**Kick-off: customisable saucer-shaped toy robot**

We need a small saucer-shaped robot that players aged eight and up steer from a phone to push balls about on a pool table or in a walled arena. Owners should be able to change what it can do, so that no two need be alike. Plan for 20,000 a year.

**Play**
- It moves off in any direction without turning first.
- It reaches 1 m/s within a second while carrying 100 g of extras or a toy figure and pushing a pool ball (57 mm, 170 g).
- It gives ten minutes of hard driving on a charge.
- As delivered it senses its heading, plays sounds, glows and flashes.
- Owners add, remove and reorder functions by hand, without tools.

**Size**
- At most 190 mm across, 200 mm high and 650 g.

**Abuse**
- It hits a wall at full speed and nothing comes off or topples.
- It still drives after falling 0.8 m from a table.
- Children lift it by whatever they can grip. Anything that sticks out must carry 20 N, three times the loaded weight.
- Use is indoors, with lint from the cloth.
- EN 71-1 and EN 62115 apply. Nothing dangerous to swallow may come loose.

**Power**
- It charges when set down on a stand, with no cable to plug in. The stand is a separate project and gives 10 V, 0.6 A.
- The battery can be replaced, but only with a tool.

**Making it**
- We are a toy moulder with our own tool room and a small electronics line.
- Our moulds open in a straight line, with one side core at most.
- Assembly is by hand, with screwdrivers and simple jigs.

Please come back with a layout, the loads you worked from, and a verdict on every point above.

The designer's answer:

**What a game asks of it**

I estimate 500 g for the robot, so 0.6 kg with its extras. A rolling ball resists like 7/5 of its mass, 0.24 kg. Reaching 1 m/s in one second takes 0.84 N, and I allow 5% of the weight, 0.29 N, for rolling drag: 1.13 N in all. The other hard cases are the wall at full speed, the fall and the 20 N lift.

**The main choices**

| Choice | Taken | Weighed | Why it loses |
|---|---|---|---|
| Drive | three omni wheels at 120° | two wheels and a castor | must turn before going sideways |
| | | four omni wheels | a fourth motor, and one wheel hangs unless sprung |
| Wheel | two staggered roller rows | one row of ten | drops 28 × (1 − cos 8.8°) = 0.3 mm ten times a turn |
| Functions | stacked round modules, magnets and spring pins | snap hooks and plugs | no finger reaches a hook on a module sunk in the saucer |
| Cells | two-cell lithium polymer, 28 g | four AA cells | about 92 g |

The axles lie 28 mm above the floor, almost level with a pool ball's centre. A well in the saucer is 14.5 mm deep and swallows two of the five thin modules, which lowers the tower by that much.

Height: 38.5 (well floor) + 5 × 7.5 + 16 + 6 + 60.4 (dome) + 21.7 (antenna) = 180 mm.

**Three wheels, three motors**

In the worst direction one wheel gives two thirds of the push.

| Each wheel | Needed | Given |
|---|---|---|
| Torque | 1.13 × 2/3 × 0.028 = 0.021 N m | 0.025 rated, 0.08 at stall |
| Speed | 340 rpm for 1 m/s | 400 rpm loaded, 1.17 m/s |
| Reducer | | 50:1 metal spur gearhead |
| Bearings | | gearhead bushes inside, a 5 mm bronze bush outside |

An N20 gearmotor is 10 mm high and lies radially, 0.5 mm under the base board. The wheel is pressed on 8 mm of its D-shaft. A stub on the far side of the hub runs in a bush caught between the shells, so a fall loads the shells as well as the 3 mm shaft.

Each roller touches the floor over 9.2° either side of its middle. Twenty of them cover about 370°, so one row hands over to the other without a gap. The soft tread sits on an acetal core that turns on a 1.5 mm stainless pin. Two equal flanges trap the pins in grooves of the carrier. Their screw bosses are unevenly spaced, so a flange enters one way only.

**Stacking by feel**

Three tabs, 2 mm high, sit on three different radii. While a module is turned they run in tracks 0.6 mm deep and hold the faces 1.4 mm apart, so pins standing out 1 mm stay clear by 0.4 mm. At one angle all three tabs drop. Three magnet pairs pull 7.2 N against twelve pins at 0.3 N, leaving 3.6 N.

The well's magnets are sunk by 0.25 mm, which leaves about 1.4 N. That face parts first, so the sunk modules come out with the tower.

A swallowed magnet is dangerous. Each is stepped and goes in from inside the case, and a lip at the face takes its pull.

**When the tower meets the wall**

About 0.2 kg stands above the saucer. At 1.17 m/s it carries 0.14 J. If the magnets' pull lasts 1 mm, they absorb 7.2 × 0.001 = 0.007 J. Tipping the tower over its edge raises it by about 10 mm, another 0.2 × 9.81 × 0.01 = 0.02 J. Magnets alone will not hold it.

An aluminium M6 × 80 bolt therefore runs from the underside to a nut caged in the top module. At 0.1 N m it clamps 0.1 / (0.2 × 0.006) = 83 N through the modules' hubs. I estimate that a bump at that speed asks 55 N. Low towers are bolted too: the box holds four lengths, 50 to 80 mm in steps of 10, and a bolt's spare end stands free under the dome.

**What children grab**

The speaker pods reach 70 mm from the centre on 5.8 mm stalks. With 20 N at the tip, the weakest section (5.8 outside, 2.7 bore, 18.2 mm³) sees 20 × 35.9 / 18.2 = 39 MPa, against about 60 at polycarbonate's yield. That leaves out the sharp corner where the six-sided neck meets the flare; it must get a radius, and its stress be worked out. The dome locks under three hooks by a bayonet. Its lugs shear at 20 / (3 × 5.8 × 1.3) = 0.9 MPa.

**Pieces and moulds**

At 20,000 a year moulds pay for every plastic piece. The saucer splits at the axles' plane, which leaves each wheel opening, motor cradle and bush seat open to a straight pull.

| Pieces | Material | Process and what it asks |
|---|---|---|
| Shells, battery door, button, deck, pod faces | ABS | moulded; 2 mm shell walls, drafted ribs |
| Bumper | TPE | moulded, parted on its middle plane |
| Carriers, flanges, motor clamps | PA6 | moulded; pin grooves open along the mould's pull |
| Roller cores, treads | acetal, TPU | moulded, then overmoulded |
| Module cases, pod rings, pods, dome and its ring | PC | moulded; only the pod needs a side core, for its wires |
| Spike crown, antenna | TPU | moulded; soft if poked |
| Roller pins | stainless 304 | cut wire, both ends chamfered |
| Well contacts | brass C260 | headed, gilded |
| Boards | FR4 | etched and reflowed; leaded parts soldered afterwards |

Gearmotors, bushes, battery, switch, speakers, LEDs, magnets, spring pins, plugs and screws are bought.

**Power and wires**

The 600 mAh pack lies on the door's sloping bed under foam. The foam is squeezed to 3.5 mm and keeps over 2 mm when the cells swell by a tenth. Ledges in the shell take a thumb's push on the door.

The base board carries the charger, the 3.3 V supply, the fuses and three motor bridges. Twelve contacts carry power and signals up the tower. A twelve-way ribbon joins the base board to matching pins in the underside, which meet the stand. Motor leads are gripped in slots behind the gearheads, and speaker wires run through the hollow stalks. Every tower board leaves a 44° sector bare of copper for the radio's aerial.

**Order of assembly and service**

1. Stack each wheel from one side: flange, ten rollers, carrier, ten rollers, flange, three screws. Press it on its motor.
2. Fit the dock board, the drives and their clamps, then the base board, into the lower shell. Plug in from above.
3. Lay in the bumper, close the upper shell as a plain lid and drive six screws from below.
4. Plug in the battery and shut its door with one screw.
5. Stack seven closed modules, drive the bolt, turn the dome shut.

With the battery's door shut and the stack bolt out, six screws open the saucer, and its wiring stays in the lower half.

**Check against the brief**

| Target | Verdict |
|---|---|
| 20,000 a year | suits moulds; tooling not costed |
| 190 across, 200 high | met: 165 over the bumper's ribs, 180 |
| 650 g | 500 g estimated; the drawn volumes add up nearer 560; to be weighed |
| Any direction | met by the layout |
| 1 m/s in 1 s, with 100 g and a ball | within the motors' rating by calculation, but the margin is thin and the wheels' and rotors' own inertia is left out and must be added before release; to be tested, with the grip of 0.38 that it needs; at 650 g the whole rated torque is used |
| Ten minutes' driving | 0.6 Ah / 2.2 A = 16 min by calculation; to be tested |
| Heading, sound, glow, flashing, phone control | boards provided; to be tested |
| Changed by hand | missed: every tower's bolt needs a screwdriver, the light module must stay on top, and the pod module needs two thin ones under it, or its stalks hit the well's collar. Each bolt must get a wider head with a fold-out finger ring, and its hole, too narrow for a finger, must widen through the shell and the dock board; to be tried for at least 0.1 N m in a child's hand and for room between the charging pins. The model that follows has neither the ring nor the wider hole, and it can't be released until the bolts are settled and the speed limit is tested. May the light module keep its fixed place, and the pods theirs above the well? |
| Wall at full speed | 83 N against an estimated 55 N at 1.17 m/s; midway between two wheels' directions it can reach 1.17 / cos 30° = 1.35 m/s. Running light, a motor nears 400 / (1 − 0.025 / 0.08) = 580 rpm; that makes 1.35 × 580 / 400 = 1.96 m/s and could ask 55 × 1.96 / 1.17 = 92 N, more than the bolt clamps. The controller therefore lowers the motors' voltage as their current falls and stays within 1.35 m/s, where a bump could ask 55 × 1.35 / 1.17 = 63 N. With 100 g of extras on the tower that could become 63 × 0.3 / 0.2 = 95 N, and the plastic hubs creep, so the bolt must be tightened harder, by a torque still to be worked out; to be tested, low towers with their bolts too. That the whole robot stays upright isn't shown: the wall stops it 28 mm up, below its centre of mass, and 0.5 × 9.81 × 0.032 = 0.16 J of its 0.46 J would lift that centre over the saucer's rim. Its pitch must be worked out; if it goes over, the speed limit or the tower's weight must come down |
| 0.8 m fall | to be tested |
| 20 N on what sticks out | not yet shown for pods and dome, even with the bolt in: 20 N at a pod's tip pries at the bolt with 20 × (70 + 31.5) / 31.5 = 64 N, and sideways at the dome's top with 20 × 120 / 31.5 = 76 N. It clamps 83 N when fresh, too little to spare for creep, so this too needs the higher torque. Without the bolt the magnets let go first, at 1.4 N in the well, so low towers are bolted too; the deck's screws, the antenna's barb and the bumper to be tested |
| Lint | walls round the wheels shield the gears; rollers to be tested |
| EN 71-1, EN 62115, nothing dangerous loose | magnets sit behind lips; to be tested |
| Cable-free charging | provided; to be tested with the stand |
| Battery needs a tool | met: one screw |
| Straight-opening moulds, hand assembly | moulds met, with one side core, in the pod; assembly missed in one place: the dome needs an ultrasonic welder. The weld shuts magnets in and I would keep it, so can your line take a bench welder? The deck takes the thread-forming screws of the other modules, because inserts would have to be set with heat; their hold in its ABS is to be tested with the 20 N lift |

Weak spots, of which I accept only the carpet and the charging time:

- **Carpet:** the rollers stand only 0.8 mm proud of the carrier, so this is a robot for cloth and hard floors.
- **Lint:** the roller pins are open to it. If they clog on cloth, the rollers' ends must get shields.
- **Tipping:** the support is only 25 mm wide from centre to edge at its narrowest. With the centre of mass near 55 mm, 9.81 × 25 / 55 = 4.5 m/s² tips it. Stall torque could exceed that, so the controller ramps its starts, stops and reversals at 2 m/s² at most.
- **Tower heights:** each height needs the right one of the four bolts. A thin module added to the full tower must bring a longer one, 90 mm for the first and 100 mm for the second, and so tall a tower is still to be tried against the wall.
- **Charging:** at 0.3 A it takes two hours or more.

design.py (build123d, millimetres) builds the pieces and their assembly, and ends with product, the parts list, where each made piece names the folder of its shop programs. Part 1 of 2:

FILE: design.py
"""Zozbot: a saucer-shaped game robot on three omni wheels, with a tower of stacking modules."""

import math

from build123d import *


DRAFT = 1.0
FINE_DRAFT = 0.6  # ribs, bosses and bores
PLAY = 0.2  # between moulded pieces

# Saucer. Skins are (radius, distance from the axles' plane).
AXLE = 28
RIM_R, RIM_H = 77.8, 5
SHELL_WALL = 2
SKIN = [(RIM_R, RIM_H), (74.5, 9.2), (70, 12.6), (63, 15.4), (55, 17.1), (46, 18.2)]
COLLAR_R, COLLAR_H = 33, 25
UPPER_SKIN = SKIN + [(40, 19.2), (36, 21.2), (COLLAR_R, COLLAR_H)]
LOWER_SKIN = SKIN + [(35, 18.7)]
WELL_R, WELL_FLOOR = 32, 38.5
DOCK_R, DOCK_Z, DOCK_FLOOR = 33, 7.5, 1.5
INNER_WALL, RIB = 1.5, 1.2
OPENING_W, OPENING_L, OPENING_CORNER = 22, 59, 3
BEAD = [(-0.4, -0.6), (0.1, 0.6), (1, 1.1), (2, 0.5), (2.7, -0.6)]  # out from the opening, above the skin
SECTORS = (30, 150, 270)  # between the wheels
SHELL_SCREW_R, SHELL_SCREW_SPREAD, SHELL_SCREW_SEAT = 68, 26, 25
SHELL_BOSS_D, SHELL_PILOT, SHELL_HOLE, SHELL_COUNTERBORE, SPIGOT = 5.8, 2.35, 3.2, 6, 1.2
BOSS_D, PILOT, SCREW_HOLE, COUNTERBORE = 4.6, 1.8, 2.4, 4.6  # for ST2.2 screws

BUMPER_R, BUMPER_SHOULDER_R, BUMPER_EDGE = 81.8, 79.8, 1
BUMPER_WEB, BUMPER_SQUEEZE, BUMPER_BEAD_W, BUMPER_BEAD_H = 2, 0.2, 1.5, 4.6  # a web squeezed between the shells and a bead behind their rims
BUMPER_RIBS, BUMPER_RIB_TOP, BUMPER_RIB_ARC, BUMPER_RIB_R = 100, 82.5, 3, 1.6

BUTTON_AT = (0, -39.5)
BUTTON_D, BUTTON_TOP, BUTTON_TRAVEL = 7.6, 52, 1.5
BEZEL_D, BEZEL_TOP = 10.4, 48.6
SWITCH_SIDE, SWITCH_H, PLUNGER_D, PLUNGER_H = 5.8, 6, 3.2, 4
BUTTON_MARGIN, SWITCH_PROP_R = 0.4, 35.2  # room beyond each end of the switch's travel, and a prop under its board

# Battery bay, along the middle of its sector
BAY_ANGLE, BAY_IN, BAY_OUT, BAY_W, BAY_TOP, BAY_CORNER, BAY_WALL = 150, 35.2, 69.5, 42.5, 33, 2, 1.3
ALCOVE_OUT, ALCOVE_TOP = 41.6, 32  # the bay's inner end holds the plug, with a finger's room at each end of it, and the lead's slack
BATTERY_L, BATTERY_W, BATTERY_H = 25, 37, 13.4
BED_X, BED_Z, BED_TILT, CURB_H = 43.7, 11.6, 13, 2.5  # the pack lies on the door's flat bed, which follows the skin's slope
FOAM_L, FOAM_W, FOAM_SQUEEZED = 18, 30, 3.5  # 5 thick when free; it keeps the pack still, and 2.1 is left when the cells have swollen by a tenth
DOOR_WALL, DOOR_SCREW_AT, DOOR_SEAT, DOOR_TONGUE, TONGUE_SEAT = 1.6, (38.4, 18.1), 14, 10, 1.1
LEDGES, LEDGE_L, LEDGE_W, LEDGE_GAP = [(37.5, -1), (61.5, -1), (61.5, 1)], 5, 0.8, 0.1  # along the bay, and on which side wall: one at each corner of the door that has no screw
BATTERY_SOCKET_AT, BATTERY_WAYS, SOCKET_PLAY = (38.4, -2.7), 5, 0.6  # the middle of the header's body

# Omni wheels; their own z points outward along the axle
WHEELS = {"rear": 90, "left": 210, "right": 330}
WHEEL_D, WHEEL_R, WHEEL_TURNED = 56, 55, -5.5
ROLLERS, ROW = 10, 5
ROLLER_D, ROLLER_L, ROLLER_EDGE, ROLLER_GAP = 9, 10, 0.6, 0.3
CORE_D, CORE_L, CORE_BORE, CORE_KEY_D, CORE_KEY_L = 4, 10.2, 1.7, 5, 3
PIN_D, PIN_L, PIN_CHAMFER, PIN_LEAD_IN = 1.5, 13, 0.15, 0.4
CARRIER_R, CARRIER_RECESS_R, WEB = 27.2, 17, 1.6
FLANGE_H, FLANGE_EDGE = 3.6, 3
WHEEL_SCREW_R, WHEEL_SCREW_ANGLES = 11, (21, 131, 261)  # unevenly spaced, so that a flange enters the carrier one way only
HUB_D, HUB_IN, HUB_OUT, STUB_D, STUB_END, HUB_CORE = 7, -10.5, 9.8, 4.8, 14.5, 2.4
BUSH_BORE, BUSH_D, BUSH_L, BUSH_FLANGE_D, BUSH_FLANGE = 5, 8, 4, 10, 1
ROLLER_PITCH = 360 / ROLLERS
ROLLER_R = (WHEEL_D - ROLLER_D) / 2
WHEEL_THREAD_ANGLES = [-angle - ROLLER_PITCH / 2 for angle in WHEEL_SCREW_ANGLES]

# N20 gearmotor and its clamp
GEAR_W, GEAR_H, GEAR_L, CAN_L = 12, 10, 9, 15
MOTOR_BOSS_D, SHAFT_D, SHAFT_FLAT, SHAFT_L, FLAT_FROM = 4, 3, 2.5, 10, 2
TERMINAL_Y, TERMINAL_L, TERMINAL_T = 3.5, 1.5, 0.4
SUPPRESSOR_D, SUPPRESSOR_T, SUPPRESSOR_LEAD, SUPPRESSOR_OFF = 7.5, 2.5, 0.5, 2  # a disc capacitor on each motor's tags, so far behind its end cap
CLAMP_W, CLAMP_L, CLAMP_WALL, CLAMP_EAR, CLAMP_SCREW_Y, CLAMP_Z = 8.4, 27, 1.5, 2, 10.3, 20
LEAD_Y, LEAD_SLOT_W, LEAD_SLOT_H = 10.3, 1.1, 2.8  # a slot in the saddle grips the motor's two leads
MOTOR_FACE = WHEEL_R - OPENING_W / 2 - INNER_WALL
CLAMP_R = MOTOR_FACE - GEAR_L / 2 - PLAY
SADDLE_R = MOTOR_FACE - GEAR_L - 0.9

# The module face, the maker's own standard; heights are from a module's underside
MODULE_R, MODULE_H, SEAM, MODULE_EDGE = 31.5, 7.5, 3.75, 0.3
CASE_WALL, TRAY_FLOOR, LID_T, LIP = 1.5, 1.2, 1.8, 1
TABS = [(19.8, 300), (23, 60), (26.2, 180)]  # radius and angle
TAB_L, TAB_W, TAB_H, TRACK_W, TRACK_DEPTH = 10, 2, 2, 2.5, 0.6
CONTACTS, CONTACT_R, CONTACT_ANGLE = 12, 13.5, 15
SPRING_PIN_D, SPRING_PIN_OUT, SPRING_PIN_TRAVEL = 1.5, 1, 1.4  # pressed flush, a pin has used 71% of its travel
PAD_D, PAD_FOOT_D, PAD_FOOT_H, PAD_TAIL = 2, 2.6, 0.8, 2.4
PIN_HOLE, PAD_HOLE, WELL_PAD_HOLE = 1.8, 2.4, 2.8
MAGNET_D, MAGNET_L, MAGNET_R, MAGNET_BOSS_D, MAGNET_BOSS_R = 2, 3, 29.1, 4.4, 28.9
MAGNET_BODY_D, MAGNET_NOSE, MAGNET_PLAY = 2.6, 0.8, 0.1  # stepped: it goes in from inside, and only its nose passes the face
WELL_MAGNET_SUNK = 0.25  # makes the well's floor the weakest face, so that the tower lifts the two sunk modules out with it
CASE_SCREWS, CASE_PILOT = [(0, 16), (0, -16)], 1.7
WAFER_D, WAFER_H, WAFER_SEAT = 4, 0.6, 0.7  # heads of the case screws, sunk in the underside
RECESS_D, RECESS_DEPTH, NOTCH_D, CENTRE_HOLE = 14, 0.4, 2, 6.5
NUT_AF, NUT_DEPTH, NUT_FLOOR = 10, 4.2, 1.3  # every top face takes an M6 thin nut, ISO 4035
NUT_H = 3  # the nut of this tower is shut in the light module
BOLT_D, BOLT_L, BOLT_HEAD_D, BOLT_HEAD_H, BOLT_SEAT, PILLAR_D = 6, 80, 10, 3.9, 17.5, 9.6  # the stack bolt, ISO 7048 M6, and the pillar round it
BOARD_Z, BOARD_T, BOARD_R, BOARD_BORE, CONTACT_HOLE = 2, 1, 29.7, 14.4, 1.6
BOARD_TOP = BOARD_Z + BOARD_T
THIN_MODULES = ["Computer board", "Glow board", "Glow board", "Radio board", "Inertial board"]  # from the well up
AERIAL_ANGLE, AERIAL_SPREAD, AERIAL_CLEAR_R = 300, 22, 19.5  # every board leaves this sector bare of copper for the radio's aerial

# Boards in the saucer
BASE_BOARD_R, BASE_BOARD_Z, BASE_BOARD_T, BASE_SCREW_R, BASE_SCREW_ANGLE = 47.5, 33.5, 1.6, 38, 27
BASE_NOTCH_R, BASE_NOTCH_W, BASE_FLAT_R = 31.5, 26, 41.8
BASE_SPIGOT_D, BASE_SPIGOT_H, BASE_HOLE = 4.2, 1.3, 4.3  # the posts of the lower shell locate the board
DOCK_BOARD_R = 23.5
MOTOR_SOCKET_AT = (36.9, -14)  # its mouth, along and beside each axle
RIBBON_ANGLE, RIBBON_BASE_R, RIBBON_DOCK_R, RIBBON_LOOP_R = 30, 45.8, 21.2, 57  # the sockets' mouths, and the slack
SPEAKER_SOCKET_AT = (20, 10)  # its mouth
PH_PITCH, PH_ENDS, PH_W, PH_H, PH_PLUG = 2, 5.9, 5.5, 6, 2  # JST PH, side entry, surface mount
SH_PITCH, SH_ENDS, SH_W, SH_H, SH_PLUG = 1, 3, 2.9, 4.25, 1.5  # JST SH, side entry, surface mount
EH_PITCH, EH_ENDS, EH_W, EH_H, EH_PLUG = 2.5, 5, 3.8, 6, 2.1  # JST EH, top entry
EH_PIN_OFFSET, EH_TAIL, EH_TAIL_W, EH_HOLE = 0.3, 3.2, 0.64, 0.95  # its pins stand off the body's middle
BASE_BOARD_TOP = BASE_BOARD_Z + BASE_BOARD_T
BUTTON_Z = BASE_BOARD_TOP + SWITCH_H + BUTTON_TRAVEL + BUTTON_MARGIN
BUTTON_STOP = BUTTON_Z + 1 + BUTTON_MARGIN

# Pod module
POD_RING_H, POD_X, POD_D, POD_TILT, POD_FACE_Z = 16, 57.5, 25, 25, 7.7
STALK_D, STALK_FLARE, STALK_BLEND, STALK_SEAT, STALK_SEAT_D = 5.8, 1.6, 6, 31.6, 9.4
POD_WALL, POD_BORE, STALK_BORE = 2.4, 17.8, 2.4
ROOT_KEY_R, ROOT_NECK, ROOT_D, ROOT_T, ROOT_PAD_W = 3.7, 4.5, 11.6, 2.6, 13
ROOT_X = STALK_SEAT - ROOT_NECK - ROOT_T
FACE_D, FACE_T, FACE_RING_D, FACE_SLOT_D, FACE_DOME_D = 19.6, 1.2, 11.5, 6.4, 4.4
SPEAKER_D, SPEAKER_H, SPEAKER_Z = 15, 3.5, 5.2

# Light module, dome and antenna
DECK_RIM, DECK_TOP, DECK_T, DECK_SPIGOT, DECK_RING_R, DECK_BOSS, DECK_WALL_R = 6, 6.5, 1.5, 9, 21, 8.5, 26
SPIKES, SPIKE_R, SPIKE_D, SPIKE_TIP_D, SPIKE_TOP, CROWN_W = 12, 24, 2.9, 0.8, 17.5, 4.4  # the tips are rounded so that they fill
SPIKE_FOOT_D, SPIKE_FOOT_TOP = 3.4, 7.2
LEDS, LED_Z, LED_PITCH, LED_HOLE = [(11.5, 12.5), (11.5, -12.5), (-17.5, 0)], 5.5, 2.54, 0.9
DOME_R, DOME_H, DOME_WALL, DOME_FLANGE_R, DOME_FLANGE_H, DOME_CENTRE = 30, 58.2, 1.5, 31.8, 3.5, 2.5
DOME_BORE_R, DOME_TOP, APEX_HOLE = 28.1, 60.4, 4.5
DOME_RING_T, WELD_R, WELD_W, WELD_H = 1.3, 31, 0.7, 0.5  # a ridge on the ring centres the dome and takes the weld
LUG_R, LUG_ANGLES, LUG_SPAN, DOME_UNLOCK = 27.15, (60, 180, 300), 12, 13  # the dome's bayonet: a radius, then degrees
RELIEF_R, RELIEF_OVERRUN = MAGNET_R - MAGNET_BODY_D / 2 - 2 * PLAY, 4  # the deck's spigot stands back from the dome's magnets, for their whole turn and so many degrees more
ANTENNA_FOOT_D, ANTENNA_NECK_D, ANTENNA_BALL_D, ANTENNA_BALL_Z, ANTENNA_BARB = 6.2, 2, 5.4, 19, 0.5
ANTENNA_DISCS, DISC_T = [(17.2, 3.6), (13.8, 7), (10.4, 10.4), (7, 13.8)], 1  # diameter, height

THIN_Z = [WELL_FLOOR + k * MODULE_H for k in range(len(THIN_MODULES))]
POD_Z = THIN_Z[-1] + MODULE_H
LIGHT_Z = POD_Z + POD_RING_H
DOME_Z = LIGHT_Z + DECK_RIM
ON_FLOOR = (Align.CENTER, Align.CENTER, Align.MIN)


def lean(height, angle=DRAFT):
    return abs(height) * math.tan(math.radians(angle))


def polar(radius, angle):
    return radius * math.cos(math.radians(angle)), radius * math.sin(math.radians(angle))


def turned(angles):
    return Locations(*[Rot(0, 0, angle) for angle in angles])


CONTACT_SPOTS = [polar(CONTACT_R, CONTACT_ANGLE + k * 360 / CONTACTS) for k in range(CONTACTS)]
MAGNET_ANGLES = (0, 120, 240)
MAGNET_SPOTS = [polar(MAGNET_R, angle) for angle in MAGNET_ANGLES]
MAGNET_BOSS_SPOTS = [polar(MAGNET_BOSS_R, angle) for angle in MAGNET_ANGLES]
SHELL_SCREWS = [polar(SHELL_SCREW_R, sector + way * SHELL_SCREW_SPREAD) for sector in SECTORS for way in (-1, 1)]
BASE_SCREWS = [polar(BASE_SCREW_R, angle + BASE_SCREW_ANGLE) for angle in WHEELS.values()]
BED = Pos(BED_X, 0, BED_Z) * Rot(0, -BED_TILT, 0)
SPIKE_SPOTS = [polar(SPIKE_R, k * 360 / SPIKES) for k in range(SPIKES)]


def section(*corners, plane=Plane.XZ):
    """A closed outline. A corner is (u, v) or (u, v, radius); a list of points is a smooth curve through them."""
    runs = [corner if isinstance(corner, list) else [corner[:2]] for corner in corners]
    with BuildSketch() as sketch:
        with BuildLine():
            for run, following in zip(runs, runs[1:] + runs[:1]):
                if len(run) > 1:
                    Spline(*run)
                Line(run[-1], following[0])
        make_face()
        for u, v, radius in (corner for corner in corners if isinstance(corner, tuple) and len(corner) == 3):
            fillet(sketch.vertices().sort_by_distance((u, v, 0))[0], radius)
    return plane * sketch.sketch.face()


def post(d, root, tip, mode=Mode.ADD, draft=FINE_DRAFT):
    """A round boss or cored hole between two heights, d across at its tip and wider by the draft at its root."""
    base = Plane((0, 0, root), z_dir=(0, 0, tip - root))
    if draft:
        add(Solid.make_cone(d / 2 + lean(tip - root, draft), d / 2, abs(tip - root), base), mode=mode)
    else:
        add(Solid.make_cylinder(d / 2, abs(tip - root), base), mode=mode)


def hole(d, z0, z1):
    """A short straight hole."""
    post(d, z0, z1, Mode.SUBTRACT, 0)


def lead_in(d, z, way, size=0.3):
    """A chamfer at the mouth of a hole that opens up (1) or down (-1) at z."""
    add(Solid.make_cone(d / 2 + size, d / 2 - size, 2 * size, Plane((0, 0, z), z_dir=(0, 0, -way))), mode=Mode.SUBTRACT)


def pilot(d, mouth, end):
    """The cored hole of a thread-forming screw, d across at its chamfered mouth."""
    post(d - 2 * lean(end - mouth, FINE_DRAFT), mouth, end, Mode.SUBTRACT)
    lead_in(d, mouth, 1 if mouth > end else -1)


def tapered(x, y, length, width, root, tip, corner=0, draft=FINE_DRAFT):
    """A rib or pocket between two heights, length by width at its tip and larger by the draft at its root."""
    ends = []
    for z, more in ((root, lean(tip - root, draft)), (tip, 0)):
        with BuildSketch(Plane((x, y, z))) as end:
            if corner:
                RectangleRounded(length + 2 * more, width + 2 * more, corner + more)
            else:
                Rectangle(length + 2 * more, width + 2 * more)
        ends.append(end.sketch.wire())
    return Solid.make_loft(ends, ruled=True)


def axle_rod(d, start, end, z=AXLE):
    return Solid.make_cylinder(d / 2, end - start, Plane((start, 0, z), z_dir=(1, 0, 0)))


# ---------------------------------------------------------------- the module face


def arc_block(radius, angle, length, *corners):
    """A section swept for a length of arc, centred on an angle."""
    span = math.degrees(length / radius)
    return Solid.revolve(section(*corners), span, Axis.Z).rotate(Axis.Z, angle - span / 2)


def centre_recess(z, way):
    post(RECESS_D, z, z - way * RECESS_DEPTH, Mode.SUBTRACT, 5)
    with Locations((-RECESS_D / 2 - 0.3, 0)):
        post(NOTCH_D, z, z - way * RECESS_DEPTH, Mode.SUBTRACT, 5)


def sector_block(start, end, inner, outer, z0, z1):
    """A piece of a ring between two angles, two radii and two heights."""
    return Solid.revolve(section((inner, z0), (outer, z0), (outer, z1), (inner, z1)), end - start, Axis.Z).rotate(Axis.Z, start)


def magnet_seats(face, back, sunk=0.0):
    """Three stepped pockets that open at the back; the lip at the face takes the magnets' pull."""
    shoulder = face + math.copysign(MAGNET_NOSE + sunk, back - face)
    with Locations(*MAGNET_SPOTS):
        hole(MAGNET_D + MAGNET_PLAY, face, shoulder)
        post(MAGNET_BODY_D + MAGNET_PLAY, back, shoulder, Mode.SUBTRACT)


def underside(z, thick):
    """The face that looks down at z: tabs, board seats, magnet bosses, and holes for pins and screws."""
    for radius, angle in TABS:
        inner, outer, tip = radius - TAB_W / 2, radius + TAB_W / 2, z - TAB_H
        add(arc_block(radius, angle, TAB_L, (inner, z), (inner + 0.05, tip + 0.3), (inner + 0.35, tip), (outer - 0.35, tip), (outer - 0.05, tip + 0.3), (outer, z)))
    post(RECESS_D + 4, z + 1, z + BOARD_Z)
    with Locations(*CASE_SCREWS):
        post(WAFER_D + 2.2, z + 1, z + BOARD_Z)
        hole(SCREW_HOLE, z, z + BOARD_Z)
        post(WAFER_D + 2 * PLAY, z, z + WAFER_SEAT, Mode.SUBTRACT, 5)
    with Locations(*MAGNET_BOSS_SPOTS):
        post(MAGNET_BOSS_D, z + 1, z + MAGNET_L)
    centre_recess(z, -1)
    hole(CENTRE_HOLE, z, z + BOARD_Z)
    with Locations(*CONTACT_SPOTS):
        hole(PIN_HOLE, z, z + thick)
        lead_in(PIN_HOLE, z + thick, 1)


def tab_pocket(radius, angle, z, depth):
    """The room of one tab, in a face that looks up at z."""
    inner, outer = radius - TRACK_W / 2 + 0.1, radius + TRACK_W / 2 - 0.1
    return arc_block(radius, angle, TAB_L + 0.3, (inner, z), (inner, z - depth), (outer, z - depth), (outer, z))


def topside(z, thick, pad_hole, boss_end):
    """The face that looks up at z: tracks with their pockets, holes for the pads, magnet bosses and the nut's hexagon."""
    post(RECESS_D, z - 1, z - NUT_DEPTH - NUT_FLOOR)
    with Locations(*MAGNET_BOSS_SPOTS):
        post(MAGNET_BOSS_D, z - 1, boss_end)
    for radius, angle in TABS:
        inner, outer, floor = radius - TRACK_W / 2, radius + TRACK_W / 2, z - TRACK_DEPTH
        revolve(section((inner, z), (inner + 0.1, floor), (outer - 0.1, floor), (outer, z)), Axis.Z, mode=Mode.SUBTRACT)
        add(tab_pocket(radius, angle, z, thick), mode=Mode.SUBTRACT)
    centre_recess(z, 1)
    nut_pocket(z - NUT_DEPTH, z)
    hole(CENTRE_HOLE, z - NUT_DEPTH - NUT_FLOOR, z)
    with Locations(*CONTACT_SPOTS):
        hole(pad_hole, z - thick, z)
        lead_in(pad_hole, z - thick, -1, 0.4)


def nut_pocket(floor, mouth):
    with BuildSketch(Plane((0, 0, floor), x_dir=(1, 0, 0), z_dir=(0, 0, mouth - floor))) as hexagon:
        RegularPolygon(NUT_AF / 2 + 0.05, 6, major_radius=False)
    extrude(hexagon.sketch, abs(mouth - floor), taper=-FINE_DRAFT, mode=Mode.SUBTRACT)


# ---------------------------------------------------------------- saucer


def skin(side, depth=0.0):
    """The curve of the upper (1) or lower (-1) shell from the rim inward, a depth below its outside."""
    points = UPPER_SKIN if side > 0 else LOWER_SKIN
    curve = Edge.make_spline([Vector(r, h) for r, h in points])
    ways = [curve.tangent_at(Vector(r, h)) for r, h in points]
    return [(r - depth * way.Y, AXLE + side * (h + depth * way.X)) for (r, h), way in zip(points, ways)]


def skin_z(side, radii, depth=0.0):
    curve = Edge.make_spline([Vector(r, z) for r, z in skin(side, depth)])
    points = curve.positions([k / 100 for k in range(101)])
    spans = [next((a, b) for a, b in zip(points, points[1:]) if b.X <= r) for r in radii]
    return [a.Y + (b.Y - a.Y) * (r - a.X) / (b.X - a.X) for r, (a, b) in zip(radii, spans)]


def under_skin(side, depth):
    """All that lies between a plane 10 beyond the axles' and a depth below the skin."""
    curve = skin(side, depth)
    if side > 0:
        curve, top = curve[:-1], [(WELL_R + depth, AXLE + COLLAR_H - 2 * depth), (WELL_R + depth, WELL_FLOOR - depth), (0, WELL_FLOOR - depth)]
    else:
        top = [(DOCK_R - depth, DOCK_Z + depth), (0, DOCK_Z + depth)]
    back = AXLE - side * 10
    return Solid.revolve(section((0, back), (curve[0][0], back), curve, *top), 360, Axis.Z)


def wheel_opening(side, wall=0.0):
    return tapered(WHEEL_R, 0, OPENING_W + 2 * wall, OPENING_L + 2 * wall, AXLE + side * 22, AXLE, OPENING_CORNER + wall)


def opening_bead(side):
    """The raised edge round a wheel opening: its section, carried round the opening on the skin."""
    loops = []
    for out, height in BEAD:
        with BuildSketch() as loop:
            with Locations((WHEEL_R, 0)):
                RectangleRounded(OPENING_W + 2 * out, OPENING_L + 2 * out, OPENING_CORNER + out)
        edges = []
        for edge in loop.sketch.wire().order_edges():
            spots = edge.positions([k / 6 for k in range(7)])
            heights = skin_z(side, [spot.length for spot in spots])
            edges.append(Edge.make_spline([Vector(spot.X, spot.Y, z + side * height) for spot, z in zip(spots, heights)], parameters=list(range(7))))
        loops.append(Wire(edges))
    crown, foot = Shell.make_loft(loops), Shell.make_loft([loops[0], loops[-1]], ruled=True)
    return Solid(Shell(crown.faces() + foot.faces())).fix()


def wheel_wells(side):
    """The walls round the wheels, with a pad for each stub bush."""
    with turned(WHEELS.values()):
        add(wheel_opening(side, INNER_WALL))
        add(tapered(WHEEL_R + OPENING_W / 2 + INNER_WALL, 0, BUSH_L - BUSH_FLANGE, BUSH_D + 3, AXLE + side * 22, AXLE))


def cut_wheel_openings(side):
    with turned(WHEELS.values()):
        add(opening_bead(side))
        add(wheel_opening(side), mode=Mode.SUBTRACT)
        add(axle_rod(MOTOR_BOSS_D + 0.1, MOTOR_FACE - 1, WHEEL_R), mode=Mode.SUBTRACT)
        add(axle_rod(BUSH_D, WHEEL_R, WHEEL_R + OPENING_W / 2 + BUSH_L), mode=Mode.SUBTRACT)


def skirt(side):
    """The corners of the rim that holds the bumper, from inside to outside."""
    edge = AXLE + side * (BUMPER_WEB - BUMPER_SQUEEZE) / 2
    return (RIM_R - SHELL_WALL + 0.1, edge), (RIM_R - 0.1, edge)


def make_upper_shell():
    top, floor, inside = AXLE + COLLAR_H, WELL_FLOOR - SHELL_WALL, skin(1, SHELL_WALL)[:-1]
    with BuildPart() as fittings:
        wheel_wells(1)
        with Locations(*SHELL_SCREWS):
            post(SHELL_BOSS_D, top, AXLE - SPIGOT)
        with Locations(BUTTON_AT):
            post(BEZEL_D + 0.8, top, BUTTON_STOP)
        add(under_skin(1, 1), mode=Mode.INTERSECT)
    with BuildPart() as shell:
        well = (WELL_R + lean(top - WELL_FLOOR, FINE_DRAFT), top), (WELL_R, WELL_FLOOR), (0, WELL_FLOOR), (0, floor), (WELL_R + 1.8, floor, 1.5)
        revolve(section(*skirt(1), skin(1), *well, (WELL_R + 2, inside[-1][1] - 0.1), inside[::-1]), Axis.Z)
        add(fittings.part)
        with Locations(BUTTON_AT):
            add(Solid.revolve(section((0, BEZEL_TOP), (BEZEL_D / 2, BEZEL_TOP, 0.8), (BEZEL_D / 2 + 1.2, BEZEL_TOP - 3), (0, BEZEL_TOP - 3)), 360, Axis.Z))
            post(BUTTON_D + 2 * PLAY, top, BUTTON_STOP, Mode.SUBTRACT)
        cut_wheel_openings(1)
        topside(WELL_FLOOR, SHELL_WALL, WELL_PAD_HOLE, BASE_BOARD_TOP + PLAY)
        magnet_seats(WELL_FLOOR, BASE_BOARD_TOP, WELL_MAGNET_SUNK)  # the base board closes them
        with Locations(*SHELL_SCREWS):
            pilot(SHELL_PILOT, AXLE - SPIGOT, skin_z(1, [SHELL_SCREW_R], SHELL_WALL)[0])
    return shell.part


def battery_bay(wall=0.0):
    """The bay's room, or with a wall its outside, along +x. Over the pack the roof is parallel to the door's bed."""
    slope, step, top = math.tan(math.radians(BED_TILT)), ALCOVE_OUT + wall, BAY_TOP + wall
    low = BED_Z + (step - BED_X) * slope + (BATTERY_H + FOAM_SQUEEZED + wall) * math.hypot(1, slope)
    roof = [(0, ALCOVE_TOP + wall), (step - 0.1, ALCOVE_TOP + wall), (step, low), (step + (top - low) / slope, top), (RIM_R, top)]
    with BuildPart(mode=Mode.PRIVATE) as bay:
        add(tapered((BAY_IN + BAY_OUT) / 2, 0, BAY_OUT - BAY_IN + 2 * wall, BAY_W + 2 * wall, DOCK_Z, top + 1, BAY_CORNER + wall))
        extrude(section((0, 0), *roof, (RIM_R, 0)), BAY_W, both=True, mode=Mode.INTERSECT)
    return bay.part.solid()


def door_ledges():
    """They stand on the bay's side walls and end at the door's inside, so that a push on the door goes into the shell and not into the pack."""
    with BuildPart(mode=Mode.PRIVATE) as ledges:
        for x, side in LEDGES:
            add(tapered(x, side * BAY_W / 2, LEDGE_L, 2 * LEDGE_W, BAY_TOP + BAY_WALL, DOCK_Z))
        add(battery_bay(BAY_WALL / 2), mode=Mode.INTERSECT)
        add(under_skin(-1, DOOR_WALL + LEDGE_GAP), mode=Mode.INTERSECT)
        split(bisect_by=Plane(BED).offset(LEDGE_GAP))
    return ledges.part


def make_lower_shell():
    seat, floor = AXLE - GEAR_H / 2, DOCK_Z + DOCK_FLOOR
    inside, pillar_top = skin(-1, SHELL_WALL), WELL_FLOOR - NUT_DEPTH - NUT_FLOOR
    window, corner = (BATTERY_WAYS - 1) * EH_PITCH + EH_ENDS + 2 * SOCKET_PLAY, BOSS_D + 1.4
    with BuildPart() as fittings:
        wheel_wells(-1)
        with Locations(*SHELL_SCREWS):
            post(SHELL_COUNTERBORE + 2.4, DOCK_Z, AXLE)
        with turned(WHEELS.values()):
            add(tapered(CLAMP_R, 0, RIB, 2 * CLAMP_SCREW_Y, DOCK_Z, CLAMP_Z))
            add(tapered(CLAMP_R, 0, RIB - 0.1, GEAR_W - 2 * PLAY, CLAMP_Z, seat))
            add(tapered((DOCK_BOARD_R + 2 + MOTOR_FACE) / 2, 0, MOTOR_FACE - DOCK_BOARD_R, RIB, DOCK_Z, seat))
            add(tapered(SADDLE_R, 2, RIB, GEAR_W + 9, DOCK_Z, AXLE))
        with turned(WHEELS.values()), Locations((CLAMP_R, CLAMP_SCREW_Y), (CLAMP_R, -CLAMP_SCREW_Y)):
            post(BOSS_D, DOCK_Z, CLAMP_Z)
        with turned([BAY_ANGLE]):
            add(battery_bay(BAY_WALL))
            for way in (1, -1):  # webs to the wheel wells
                add(tapered(46.5, way * (BAY_W / 2 + BAY_WALL), 6.4, 1.8, DOCK_Z, AXLE - 0.5))
        with Locations(*BASE_SCREWS):
            post(SHELL_BOSS_D, DOCK_Z, BASE_BOARD_Z)
            post(BASE_SPIGOT_D - 0.05, BASE_BOARD_Z, BASE_BOARD_Z + BASE_SPIGOT_H)
        for length, width in ((5, RIB), (RIB, 5)):
            add(tapered(0, -SWITCH_PROP_R, length, width, DOCK_Z, BASE_BOARD_Z - 0.1))
        add(under_skin(-1, 1), mode=Mode.INTERSECT)
    with BuildPart() as shell:
        dock = (DOCK_R, DOCK_Z, 0.5), (0, DOCK_Z), (0, floor), (DOCK_R - 1.2, floor)
        revolve(section(*skirt(-1), skin(-1), *dock, inside[::-1]), Axis.Z)
        add(fittings.part)
        cut_wheel_openings(-1)
        with turned(WHEELS.values()):  # cradles of the gearmotors
            add(Solid.extrude(Plane.YZ.offset(MOTOR_FACE - GEAR_L - 3).shift_origin((MOTOR_FACE - GEAR_L - 3, 0, AXLE)) * can_outline(0.2), (3, 0, 0)), mode=Mode.SUBTRACT)
            add(tapered(SADDLE_R, LEAD_Y, RIB + 0.4, LEAD_SLOT_W, AXLE, AXLE - LEAD_SLOT_H), mode=Mode.SUBTRACT)
        with Locations(*BASE_SCREWS):
            pilot(SHELL_PILOT, BASE_BOARD_Z + BASE_SPIGOT_H, skin_z(-1, [BASE_SCREW_R], SHELL_WALL)[0] + 0.3)
        with turned(WHEELS.values()), Locations((CLAMP_R, CLAMP_SCREW_Y), (CLAMP_R, -CLAMP_SCREW_Y)):
            pilot(PILOT, CLAMP_Z, skin_z(-1, [CLAMP_R + 1], SHELL_WALL)[0] + 0.3)
        with Locations(*SHELL_SCREWS):
            post(SHELL_COUNTERBORE, DOCK_Z, SHELL_SCREW_SEAT, Mode.SUBTRACT)
            hole(SHELL_HOLE, SHELL_SCREW_SEAT, AXLE)
            post(SHELL_BOSS_D + 0.15, AXLE, AXLE - SPIGOT, Mode.SUBTRACT, 10)
        with turned([BAY_ANGLE]):  # battery bay
            add(battery_bay(), mode=Mode.SUBTRACT)
            add(door_ledges())
            add(tongue_window(), mode=Mode.SUBTRACT)
            add(tapered(*BATTERY_SOCKET_AT, EH_W + 2 * SOCKET_PLAY, window, BASE_BOARD_Z, ALCOVE_TOP - 0.1, draft=10), mode=Mode.SUBTRACT)
            with Locations(DOOR_SCREW_AT):
                add(tapered(-0.7, 0.7, corner, corner, ALCOVE_TOP + 0.5, DOOR_SEAT, BOSS_D / 2 - 0.1))
                pilot(PILOT, DOOR_SEAT, BAY_TOP - 10)
                post(PILOT + 0.4, BAY_TOP + 2, BAY_TOP - 10, Mode.SUBTRACT)
        underside(DOCK_Z, DOCK_FLOOR)
        magnet_seats(DOCK_Z, DOCK_Z + MAGNET_L)
        post(BOLT_HEAD_D + 3.4, floor, BOLT_SEAT + INNER_WALL)  # the stack bolt's seat, and a pillar up to the well's floor
        post(PILLAR_D, BOLT_SEAT + INNER_WALL, pillar_top)
        post(BOLT_HEAD_D + 0.5, DOCK_Z, BOLT_SEAT, Mode.SUBTRACT)
        post(CENTRE_HOLE, pillar_top, BOLT_SEAT, Mode.SUBTRACT)
    return shell.part


def tongue_window():
    """The room of the door's tongue, which lies on the inside of the skin; open above for the mould."""
    return tapered(BAY_OUT + 0.9, 0, 2.6, DOOR_TONGUE + 2 * PLAY, BAY_TOP + 2, DOCK_Z) & under_skin(-1, TONGUE_SEAT)


def make_battery_door():
    with BuildPart() as fittings:
        with Locations(BED * Pos(BATTERY_L / 2, 0, 0)):
            Box(BATTERY_L + 6, BAY_W + 2, 8, align=(Align.CENTER, Align.CENTER, Align.MAX))
        curb = BED_Z + CURB_H
        add(tapered(BED_X - 0.9 - RIB / 2, 0, RIB, BATTERY_W - 12, DOCK_Z, curb))
        for way in (1, -1):
            add(tapered(BED_X + BATTERY_L - 7.5, way * (BATTERY_W / 2 + 0.3 + RIB / 2), 8, RIB, DOCK_Z, curb + lean(BATTERY_L - 5, BED_TILT)))
        with Locations(DOOR_SCREW_AT):
            post(COUNTERBORE + 2.4, DOCK_Z, DOOR_SEAT)
        add(under_skin(-1, 1), mode=Mode.INTERSECT)
    with BuildPart() as tongue:
        revolve(section(skin(-1, TONGUE_SEAT + 0.1), skin(-1, TONGUE_SEAT + 1.3)[::-1]), Axis.Z)
        add(tapered(BAY_OUT, 0, 3.2, DOOR_TONGUE, AXLE, DOCK_Z, draft=0), mode=Mode.INTERSECT)
    with BuildPart() as door:
        revolve(section(skin(-1), skin(-1, DOOR_WALL)[::-1]), Axis.Z)
        add(fittings.part)
        add(battery_bay(-PLAY), mode=Mode.INTERSECT)
        add(tongue.part)
        with Locations(DOOR_SCREW_AT):
            post(COUNTERBORE, DOCK_Z, DOOR_SEAT - DOOR_WALL, Mode.SUBTRACT)
            hole(SCREW_HOLE, DOCK_Z, DOOR_SEAT)
    return door.part


def make_bumper():
    web, seat, tread = BUMPER_WEB / 2, RIM_R - 0.1, BUMPER_RIB_TOP - BUMPER_RIB_ARC - BUMPER_RIB_R
    neck, bead = seat - SHELL_WALL + 0.1, BUMPER_BEAD_H / 2
    half = [(BUMPER_SHOULDER_R, RIM_H), (RIM_R, RIM_H), (seat, web), (neck, web), (neck - 0.1, bead - 0.4), (neck - 0.4, bead), (neck - BUMPER_BEAD_W + 0.1, bead)]
    with BuildPart() as rib:
        with BuildSketch(Plane((tread, 0, 0), x_dir=(0, 0, 1), z_dir=(1, 0, 0))):
            with BuildLine():
                crest = ThreePointArc((BUMPER_RIB_ARC, -BUMPER_RIB_R), (BUMPER_RIB_ARC + BUMPER_RIB_R, 0), (BUMPER_RIB_ARC, BUMPER_RIB_R))
                Line(crest @ 1, crest @ 0)
            make_face()
        revolve(axis=Axis((tread, 0, 0), (0, 1, 0)), revolution_arc=180)
    with BuildPart() as bumper:
        with BuildSketch(Plane.XZ.rotated((0, 0, 180 / BUMPER_RIBS))) as outline:
            with BuildLine():
                ThreePointArc((BUMPER_SHOULDER_R, -RIM_H), (BUMPER_R, 0), (BUMPER_SHOULDER_R, RIM_H))
                Polyline(*half, (neck - BUMPER_BEAD_W, 0), *[(r, -z) for r, z in half[::-1]])
            make_face()
            fillet(outline.vertices().group_by(Axis.X)[-1], BUMPER_EDGE)
        revolve(axis=Axis.Z)
        with PolarLocations(0, BUMPER_RIBS):
            add(rib.part)
    return bumper.part


def make_button():
    """Captive between the switch's plunger, which ends at the step in its bore, and the shell above its flange."""
    top, radius = BUTTON_TOP - BUTTON_Z, BUTTON_D / 2
    socket = PLUNGER_H - BUTTON_TRAVEL - BUTTON_MARGIN
    with BuildPart() as button:
        revolve(section((0, 0), (radius + 1, 0), (radius + 0.95, 1), (radius + 0.05, 1), (radius - 0.05, top, radius - 0.4), (0, top)), Axis.Z)
        hole(PLUNGER_D - 0.06, 0, socket)
        post(PLUNGER_D - 0.7, socket, top - 2.2, Mode.SUBTRACT)
        lead_in(PLUNGER_D - 0.06, 0, -1)
    return button.part


def clamp_channel():
    """The gearhead's room under the clamp, with a lead-in at its mouth."""
    side, top = GEAR_W / 2 + 0.02, AXLE + GEAR_H / 2 - CLAMP_Z
    half = [(side, top), (side + lean(top, FINE_DRAFT), 0.5), (side + 0.6, 0)]
    return Solid.extrude(section(*half, *[(-y, z) for y, z in half[::-1]], plane=Plane.YZ.offset(-CLAMP_W)), (2 * CLAMP_W, 0, 0))


def make_motor_clamp():
    saddle, top = GEAR_W + 2 * CLAMP_WALL, AXLE + GEAR_H / 2 + CLAMP_WALL - CLAMP_Z
    with BuildPart() as clamp:
        add(tapered(0, 0, CLAMP_W - 2 * lean(top), saddle, 0, top, draft=DRAFT))
        fillet(clamp.edges().group_by(Axis.Z)[-1].filter_by(Axis.X), CLAMP_WALL)
        add(tapered(0, 0, CLAMP_W - 2 * lean(CLAMP_EAR), CLAMP_L - 2 * lean(CLAMP_EAR), 0, CLAMP_EAR, 2, DRAFT))
        add(clamp_channel(), mode=Mode.SUBTRACT)
        with Locations((0, CLAMP_SCREW_Y), (0, -CLAMP_SCREW_Y)):
            hole(SCREW_HOLE, 0, CLAMP_EAR)
    return clamp.part


# ---------------------------------------------------------------- omni wheel


def barrel(gap=0.0):
    """A roller's body about z, a gap larger all round: its outline is an arc of the wheel's rim."""
    half, rim = ROLLER_L / 2 + gap, WHEEL_D / 2 + gap
    end = math.sqrt(rim**2 - half**2) - ROLLER_R
    with BuildPart() as body:
        with BuildSketch(Plane.XZ) as outline:
            with BuildLine():
                ThreePointArc((end, -half), (rim - ROLLER_R, 0), (end, half))
                Polyline((end, half), (0, half), (0, -half), (end, -half))
            make_face()
            fillet(outline.vertices().group_by(Axis.X)[-1], ROLLER_EDGE)
        revolve(axis=Axis.Z)
    return body.part


def roller_places(z, start):
    return [Rot(0, 0, start + k * ROLLER_PITCH) * Pos(ROLLER_R, 0, z) * Rot(90, 0, 0) for k in range(ROLLERS)]


def roller_pocket():
    """The room of one roller and its pin; its ends lean away from the pin's plane."""
    half = ROLLER_L / 2 + ROLLER_GAP
    with BuildPart() as pocket:
        add(barrel(ROLLER_GAP + 0.05).rotate(Axis.Z, 180))
        extrude(section((0, half), (6, half - 0.08), (6, 0.08 - half), (0, -half), (-6, 0.08 - half), (-6, half - 0.08), plane=Plane.YZ), 6, both=True, mode=Mode.INTERSECT)
        Cylinder(PIN_D / 2 + 0.02, PIN_L + PLAY)
        for way in (1, -1):  # the groove's mouth is a funnel for the pin's ends
            add(tapered(0, 0, PIN_D - 0.3, PIN_L + 0.1, 0, way * PIN_LEAD_IN, draft=45).rotate(Axis.X, 90))
    return pocket.part


def make_wheel_carrier():
    shaft_end = MOTOR_FACE + SHAFT_L - WHEEL_R
    with BuildPart() as carrier:
        web, hub, root = WEB / 2, HUB_D / 2, HUB_D / 2 + lean(HUB_OUT, FINE_DRAFT)
        rim = [(CARRIER_RECESS_R - 0.1, -web, 0.5), (CARRIER_RECESS_R, -ROW), (CARRIER_R - 0.1, -ROW), (CARRIER_R, 0), (CARRIER_R - 0.1, ROW), (CARRIER_RECESS_R, ROW), (CARRIER_RECESS_R - 0.1, web, 0.5)]
        stub = [(hub, HUB_OUT), (STUB_D / 2, HUB_OUT), (STUB_D / 2 - 0.04, STUB_END - 0.4), (STUB_D / 2 - 0.4, STUB_END), (0, STUB_END)]
        revolve(section((0, HUB_IN), (hub, HUB_IN), (root, -web, 0.5), *rim, (root, web, 0.5), *stub), Axis.Z)
        with Locations(*roller_places(ROW, ROLLER_PITCH / 2), *roller_places(-ROW, 0)):
            add(roller_pocket(), mode=Mode.SUBTRACT)
        with Locations(*[polar(WHEEL_SCREW_R, angle + ROLLER_PITCH / 2) for angle in (*WHEEL_SCREW_ANGLES, *WHEEL_THREAD_ANGLES)]):
            hole(BOSS_D + PLAY, -web, web)
            lead_in(BOSS_D + PLAY, web, 1)
            lead_in(BOSS_D + PLAY, -web, -1)
        extrude(Plane.XY.offset(HUB_IN) * shaft_outline(-0.06), shaft_end - HUB_IN, mode=Mode.SUBTRACT)  # pressed on the N20's 3 mm D-shaft
        lead_in(SHAFT_D, HUB_IN, -1)
        post(HUB_CORE - 0.5, STUB_END, shaft_end, Mode.SUBTRACT)
    return carrier.part


def make_wheel_flange():
    """z = 0 is the pins' plane. Three bosses take screw heads, three take the threads of the opposite flange's screws."""
    plate, pilot_r, web = FLANGE_H - WEB, CARRIER_RECESS_R - 0.1, WEB / 2 - ROW
    with BuildPart() as flange:
        spigot = [(pilot_r - 1.3, plate, 0.5), (pilot_r - 1.2, -1), (pilot_r - 0.3, -1), (pilot_r, -0.7), (pilot_r, 0)]
        revolve(section((HUB_D / 2 + PLAY, plate), *spigot, (CARRIER_R - 0.1, 0), (CARRIER_R - 0.2, FLANGE_H, FLANGE_EDGE), (HUB_D / 2 + PLAY, FLANGE_H)), Axis.Z)
        with Locations(*roller_places(0, 0)):
            add(roller_pocket(), mode=Mode.SUBTRACT)
        with Locations(*[polar(WHEEL_SCREW_R, angle) for angle in WHEEL_SCREW_ANGLES]):
            post(COUNTERBORE + 2.4, plate, web)
            post(COUNTERBORE, FLANGE_H, web + WEB, Mode.SUBTRACT)
            hole(SCREW_HOLE, web, FLANGE_H)
        with Locations(*[polar(WHEEL_SCREW_R, angle) for angle in WHEEL_THREAD_ANGLES]):
            post(BOSS_D, plate, web - WEB)
            pilot(PILOT, web - WEB, plate)
    return flange.part


def make_roller_core():
    with BuildPart() as core:
        radius, half, key = CORE_D / 2, CORE_L / 2, CORE_KEY_L / 2
        outline = [(CORE_KEY_D / 2 - 0.05, key), (radius + 0.05, key), (radius, half)]
        revolve(section((CORE_KEY_D / 2, 0), *outline, (0, half), (0, -half), *[(r, -z) for r, z in outline[::-1]]), Axis.Z)
        hole(CORE_BORE, -half, half)
        lead_in(CORE_BORE, half, 1)
        lead_in(CORE_BORE, -half, -1)
    return core.part


def make_roller_tread():
    with BuildPart() as tread:
        add(barrel())
        add(make_roller_core(), mode=Mode.SUBTRACT)
        hole(CORE_D - 1, -ROLLER_L, ROLLER_L)
    return tread.part


def make_roller_pin():
    with BuildPart() as pin:
        Cylinder(PIN_D / 2, PIN_L)
        chamfer(pin.edges().filter_by(GeomType.CIRCLE), PIN_CHAMFER)
    return pin.part


# ---------------------------------------------------------------- modules


def lower_case(height):
    """A module's bottom half, with a ledge for the board."""
    bore = MODULE_R - CASE_WALL
    edge = MODULE_R - lean(height, FINE_DRAFT)
    wall = [(edge - MODULE_EDGE, 0), (edge, MODULE_EDGE), (MODULE_R, height), (bore + 0.2, height), (bore, height - PLAY), (bore - lean(height, FINE_DRAFT), BOARD_Z)]
    revolve(section((0, 0), *wall, (bore - LIP, BOARD_Z), (bore - LIP - 0.1, TRAY_FLOOR), (0, TRAY_FLOOR)), Axis.Z)
    underside(0, TRAY_FLOOR)


def lip(seam):
    """The corners of the spigot that enters the lower case, from inside to outside."""
    outer, foot = MODULE_R - CASE_WALL - 0.1, seam - SEAM + BOARD_TOP
    return (outer - LIP, foot), (outer - PLAY, foot), (outer, foot + PLAY), (outer, seam), (MODULE_R, seam)


def upper_case(seam, height):
    """A module's top half; its bosses press the board down and take the two screws."""
    edge, under = MODULE_R - lean(height - seam, FINE_DRAFT), height - LID_T
    inner = lip(seam)[0][0] - lean(under - seam + 1, FINE_DRAFT)
    revolve(section(*lip(seam), (edge, height - MODULE_EDGE), (edge - MODULE_EDGE, height), (0, height), (0, under), (inner, under, 0.5)), Axis.Z)
    with Locations(*CASE_SCREWS):
        post(BOSS_D - 0.2, under, BOARD_TOP)
        pilot(CASE_PILOT, BOARD_TOP, height)
    topside(height, LID_T, PAD_HOLE, height - MODULE_H + SEAM)


def make_module_tray():
    with BuildPart() as tray:
        lower_case(SEAM)
        magnet_seats(0, SEAM)
    return tray.part


def make_module_lid():
    with BuildPart() as lid:
        upper_case(SEAM, MODULE_H)
        magnet_seats(MODULE_H, BOARD_TOP)
    return lid.part


def root_key(more=0.0):
    """The six-sided neck of a stalk, across x. Its corners lie in the partings of both the pod and the ring."""
    corners = [polar(ROOT_KEY_R + more, angle + half) for half in (0, 180) for angle in (0, 90 - POD_TILT, 180 - 2 * POD_TILT)]
    return section(*corners, plane=Plane.YZ)


def stalk_seats(side):
    """In the lower (-1) or upper (1) half of the pod ring: keyed openings, each with a raised seat for the stalk's flare and a pad for its root's disc."""
    seam, pad_x, seat = POD_RING_H / 2, STALK_SEAT - ROOT_NECK, STALK_SEAT_D / 2
    floor = POD_RING_H - LID_T + 0.5 if side > 0 else TRAY_FLOOR - 0.5
    blend = section((MODULE_R - 1, 0), (STALK_SEAT + 0.02, 0), (STALK_SEAT - 0.04, seat), (MODULE_R - 1, seat + 1.4))
    with turned((0, 180)):
        add(tapered(pad_x + 1.6, 0, 3, ROOT_PAD_W, floor, seam))
        add(Pos(0, 0, seam) * Solid.revolve(blend, 180, Axis.X).rotate(Axis.X, -90).rotate(Axis.X, 90 - side * 90))
        add(tapered(pad_x - 2, 0, 4, ROOT_D, seam, seam + side * (ROOT_D / 2 + 0.4), draft=0), mode=Mode.SUBTRACT)
        if side > 0:  # the lip is left out where the lower half's pad stands
            add(tapered(pad_x + 2, 0, 4, ROOT_PAD_W + 2 * PLAY, seam - 1, seam), mode=Mode.SUBTRACT)
    for way in (1, -1):
        extrude(Pos(way * (pad_x - 1), 0, seam) * root_key(0.1), ROOT_NECK + 2, dir=(way, 0, 0), mode=Mode.SUBTRACT)


def make_lower_ring():
    with BuildPart() as ring:
        lower_case(POD_RING_H / 2)
        stalk_seats(-1)
        magnet_seats(0, POD_RING_H / 2)
    return ring.part


def make_upper_ring():
    hub = POD_RING_H - NUT_DEPTH - NUT_FLOOR
    with BuildPart() as ring:
        upper_case(POD_RING_H / 2, POD_RING_H)
        post(RECESS_D - 2 * lean(hub - BOARD_Z), hub, BOARD_Z, draft=DRAFT)  # carries the bolt's clamp down to the rim of the recess
        post(RECESS_D - 3.4, BOARD_Z, hub, Mode.SUBTRACT, DRAFT)
        stalk_seats(1)
        add(tab_pocket(*TABS[-1], POD_RING_H, TAB_H), mode=Mode.SUBTRACT)  # the outermost pocket runs on into a stalk's pad
        magnet_seats(POD_RING_H, POD_RING_H / 2 - 1)
    return ring.part

def make_pod():
    """The ball at the origin, its stalk toward -x, its face toward +z."""
    ball, stalk, seat = POD_D / 2, STALK_D / 2, STALK_SEAT - POD_X
    blend_x = -math.sqrt((ball + STALK_BLEND) ** 2 - (stalk + STALK_BLEND) ** 2)
    touch = Vector(blend_x, stalk + STALK_BLEND).normalized() * ball
    flare, neck, root = seat + 0.9, seat - ROOT_NECK, ROOT_X - POD_X
    with BuildPart() as pod:
        with BuildSketch():
            with BuildLine():
                ThreePointArc((ball, 0), (0, ball), touch)
                RadiusArc(touch, (blend_x, stalk), STALK_BLEND)
                Line((blend_x, stalk), (flare + STALK_FLARE, stalk))
                RadiusArc((flare + STALK_FLARE, stalk), (flare, stalk + STALK_FLARE), STALK_FLARE)
                Polyline((flare, stalk + STALK_FLARE), (seat, STALK_SEAT_D / 2), (seat, 0), (ball, 0))
            make_face()
        revolve(axis=Axis.X)
        split(bisect_by=Plane.XY.offset(POD_FACE_Z), keep=Keep.BOTTOM)
        extrude(Pos(neck, 0, 0) * Rot(POD_TILT - 90, 0, 0) * root_key(), ROOT_NECK, dir=(1, 0, 0))
        revolve(section((root, 0), (root + 0.07, ROOT_D / 2), (neck - 0.03, ROOT_D / 2), (neck + 0.04, 0), plane=Plane.XY), Axis.X)
        add(pod_room(), mode=Mode.SUBTRACT)
        add(stalk_bore(), mode=Mode.SUBTRACT)
    return pod.part


def pod_room():
    radius, floor = POD_BORE / 2, POD_WALL - POD_D / 2
    corners = (0, POD_FACE_Z), (radius + 0.3, POD_FACE_Z), (radius + 0.05, POD_FACE_Z - 0.3), (radius - lean(POD_FACE_Z - floor, FINE_DRAFT), floor, radius - 1.2), (0, floor)
    return Solid.revolve(section(*corners), 360, Axis.Z)


def stalk_bore():
    start, end = ROOT_X - POD_X, 1 - POD_BORE / 2
    return Solid.make_cone(STALK_BORE / 2 + lean(end - start, FINE_DRAFT), STALK_BORE / 2, end - start, Plane((start, 0, 0), z_dir=(1, 0, 0)))


def make_pod_face():
    """A dished cap with a centre dome; the ring of slots round the dome lets the sound out. z = 0 lies on the pod."""
    rim, ring, slot, dome = FACE_D / 2, FACE_RING_D / 2, FACE_SLOT_D / 2, FACE_DOME_D / 2
    seat, skirt_r, bore = SPEAKER_Z - POD_FACE_Z, POD_BORE / 2 - 0.05, SPEAKER_D / 2 + 0.05
    foot = seat - 2
    front = [(rim, 0), (rim - 0.1, FACE_T, 0.8), (rim - 1.8, FACE_T), (ring + 0.2, 0.5), (ring, 0.2), (ring - 0.3, 0.4), (slot, 0), (slot, -FACE_T)]
    back = [(bore - 1.1, -0.9), (bore - 1, seat), (bore, seat), (bore + 0.05, foot + 0.3), (bore + 0.3, foot), (skirt_r - 0.35, foot), (skirt_r - 0.05, foot + 0.3), (skirt_r, 0)]
    with BuildPart() as face:
        revolve(section(*front, *back), Axis.Z)
        revolve(section((0, -FACE_T), (dome, -FACE_T), (dome - 0.05, FACE_T, dome - 0.4), (0, FACE_T)), Axis.Z)
        with PolarLocations((slot + dome) / 2, 3, 90):
            add(tapered(0, 0, slot - dome + 0.6, 1, -FACE_T, -0.3))
    return face.part


def hook_window():
    """The room of a lug under its hook, whose closed end stops it; open to the underside for the mould."""
    return sector_block(-0.1, LUG_SPAN + 0.5, LUG_R - 0.15, DOME_BORE_R - 0.1, DECK_TOP - DECK_T - 0.1, DECK_RIM + DOME_RING_T + 0.15)


def make_deck():
    """The light module's dark top. The dome stands on its rim and locks under three hooks of its spigot; its hub cages the stack nut."""
    outer, under = DOME_BORE_R - PLAY, DECK_TOP - DECK_T
    spigot = [(outer, DECK_RIM), (outer - 0.1, DECK_SPIGOT, 0.6), (DECK_WALL_R + 0.1, DECK_SPIGOT, 0.4), (DECK_WALL_R, DECK_TOP)]
    groove = [(DECK_RING_R + 0.4, DECK_TOP), (DECK_RING_R, DECK_TOP - 0.3), (DECK_RING_R - 0.4, DECK_TOP)]
    with BuildPart() as deck:
        revolve(section(*lip(SEAM), (MODULE_R - 0.05, DECK_RIM), *spigot, *groove, (0, DECK_TOP), (0, under), (lip(SEAM)[0][0] - 0.05, under)), Axis.Z)
        with Locations(*MAGNET_BOSS_SPOTS):
            post(MAGNET_BOSS_D, under + 0.5, SEAM)
        with turned(LUG_ANGLES):
            add(sector_block(LUG_SPAN + 0.5, LUG_SPAN + DOME_UNLOCK + 0.1, LUG_R - 0.15, DOME_BORE_R, DECK_RIM, DECK_SPIGOT), mode=Mode.SUBTRACT)
            add(hook_window(), mode=Mode.SUBTRACT)
        with turned(MAGNET_ANGLES):
            add(sector_block(-RELIEF_OVERRUN, DOME_UNLOCK + RELIEF_OVERRUN, RELIEF_R, DOME_BORE_R, DECK_RIM, DECK_SPIGOT), mode=Mode.SUBTRACT)
        with Locations(*CASE_SCREWS):
            post(BOSS_D, under, BOARD_TOP)
            post(BOSS_D, DECK_TOP, DECK_BOSS)
            pilot(CASE_PILOT - 0.1, BOARD_TOP, MODULE_H)  # tighter than in the lids, whose PC is harder
        post(RECESS_D, under, BOARD_Z)
        nut_pocket(BOARD_Z + NUT_H + 0.1, BOARD_Z)
        lead_in(NUT_AF + 0.3, BOARD_Z, -1)
        post(RECESS_D, DECK_TOP, DECK_TOP - RECESS_DEPTH, Mode.SUBTRACT, 5)
        hole(CENTRE_HOLE, under, DECK_TOP)
        with Locations(*CONTACT_SPOTS):
            hole(PAD_HOLE, under, DECK_TOP)
            lead_in(PAD_HOLE, under, -1, 0.4)
        with Locations(*SPIKE_SPOTS):
            hole(SPIKE_FOOT_D + PLAY, under, DECK_TOP)
        with Locations(*LEDS):
            hole(4, under, DECK_TOP)
        magnet_seats(DECK_RIM, BOARD_TOP)
    return deck.part


def make_spike_crown():
    """A ring that lies on the board under the deck; its spikes stand through the deck."""
    top, inner, outer = DECK_TOP - DECK_T, SPIKE_R - CROWN_W / 2, SPIKE_R + CROWN_W / 2
    foot = (SPIKE_FOOT_D / 2, top), (SPIKE_FOOT_D / 2 - 0.05, SPIKE_FOOT_TOP - 0.2), (SPIKE_D / 2, SPIKE_FOOT_TOP)
    spike = section((0, top), *foot, (SPIKE_TIP_D / 2, SPIKE_TOP, 0.3), (0, SPIKE_TOP))
    with BuildPart() as crown:
        revolve(section((inner, BOARD_TOP), (outer, BOARD_TOP), (outer - 0.1, top), (inner + 0.1, top)), Axis.Z)
        with Locations(*SPIKE_SPOTS):
            add(Solid.revolve(spike, 360, Axis.Z))
    return crown.part


def weld_ridge():
    return Solid.revolve(section((WELD_R - WELD_W / 2, DOME_RING_T), (WELD_R + WELD_W / 2, DOME_RING_T), (WELD_R, DOME_RING_T + WELD_H)), 360, Axis.Z)


def make_dome():
    with BuildPart() as dome:
        with BuildSketch(Plane.XZ):
            with Locations((0, DOME_CENTRE)):
                Ellipse(DOME_R, DOME_H)
            with Locations((0, DOME_FLANGE_H)):
                Rectangle(DOME_R, DOME_TOP - DOME_FLANGE_H, align=(Align.MIN, Align.MIN), mode=Mode.INTERSECT)
            add(section((0, DOME_RING_T), (DOME_FLANGE_R, DOME_RING_T), (DOME_FLANGE_R - 0.04, DOME_FLANGE_H, 1), (0, DOME_FLANGE_H), plane=Plane.XY))
            with Locations((0, 1)):
                Ellipse(DOME_BORE_R, DOME_TOP - 1 - DOME_WALL, mode=Mode.SUBTRACT)
        revolve(axis=Axis.Z)
        hole(APEX_HOLE, DOME_TOP - 3, DOME_TOP)
        lead_in(APEX_HOLE, DOME_TOP, 1)
        add(weld_ridge(), mode=Mode.SUBTRACT)
        with Locations(*MAGNET_SPOTS):
            hole(MAGNET_BODY_D + MAGNET_PLAY, DOME_RING_T, MAGNET_L)
    return dome.part


def make_dome_ring():
    """Welded under the dome, where it shuts the magnets in. Its three lugs are the bayonet's."""
    with BuildPart() as ring:
        revolve(section((DOME_BORE_R + 0.3, 0), (DOME_FLANGE_R - 0.3, 0), (DOME_FLANGE_R, 0.3), (DOME_FLANGE_R, DOME_RING_T), (DOME_BORE_R, DOME_RING_T), (DOME_BORE_R, 0.3)), Axis.Z)
        add(weld_ridge())
        with turned(LUG_ANGLES):
            add(sector_block(0, LUG_SPAN, LUG_R, DOME_BORE_R + 0.5, 0, DOME_RING_T))
        magnet_seats(0, DOME_RING_T)
    return ring.part
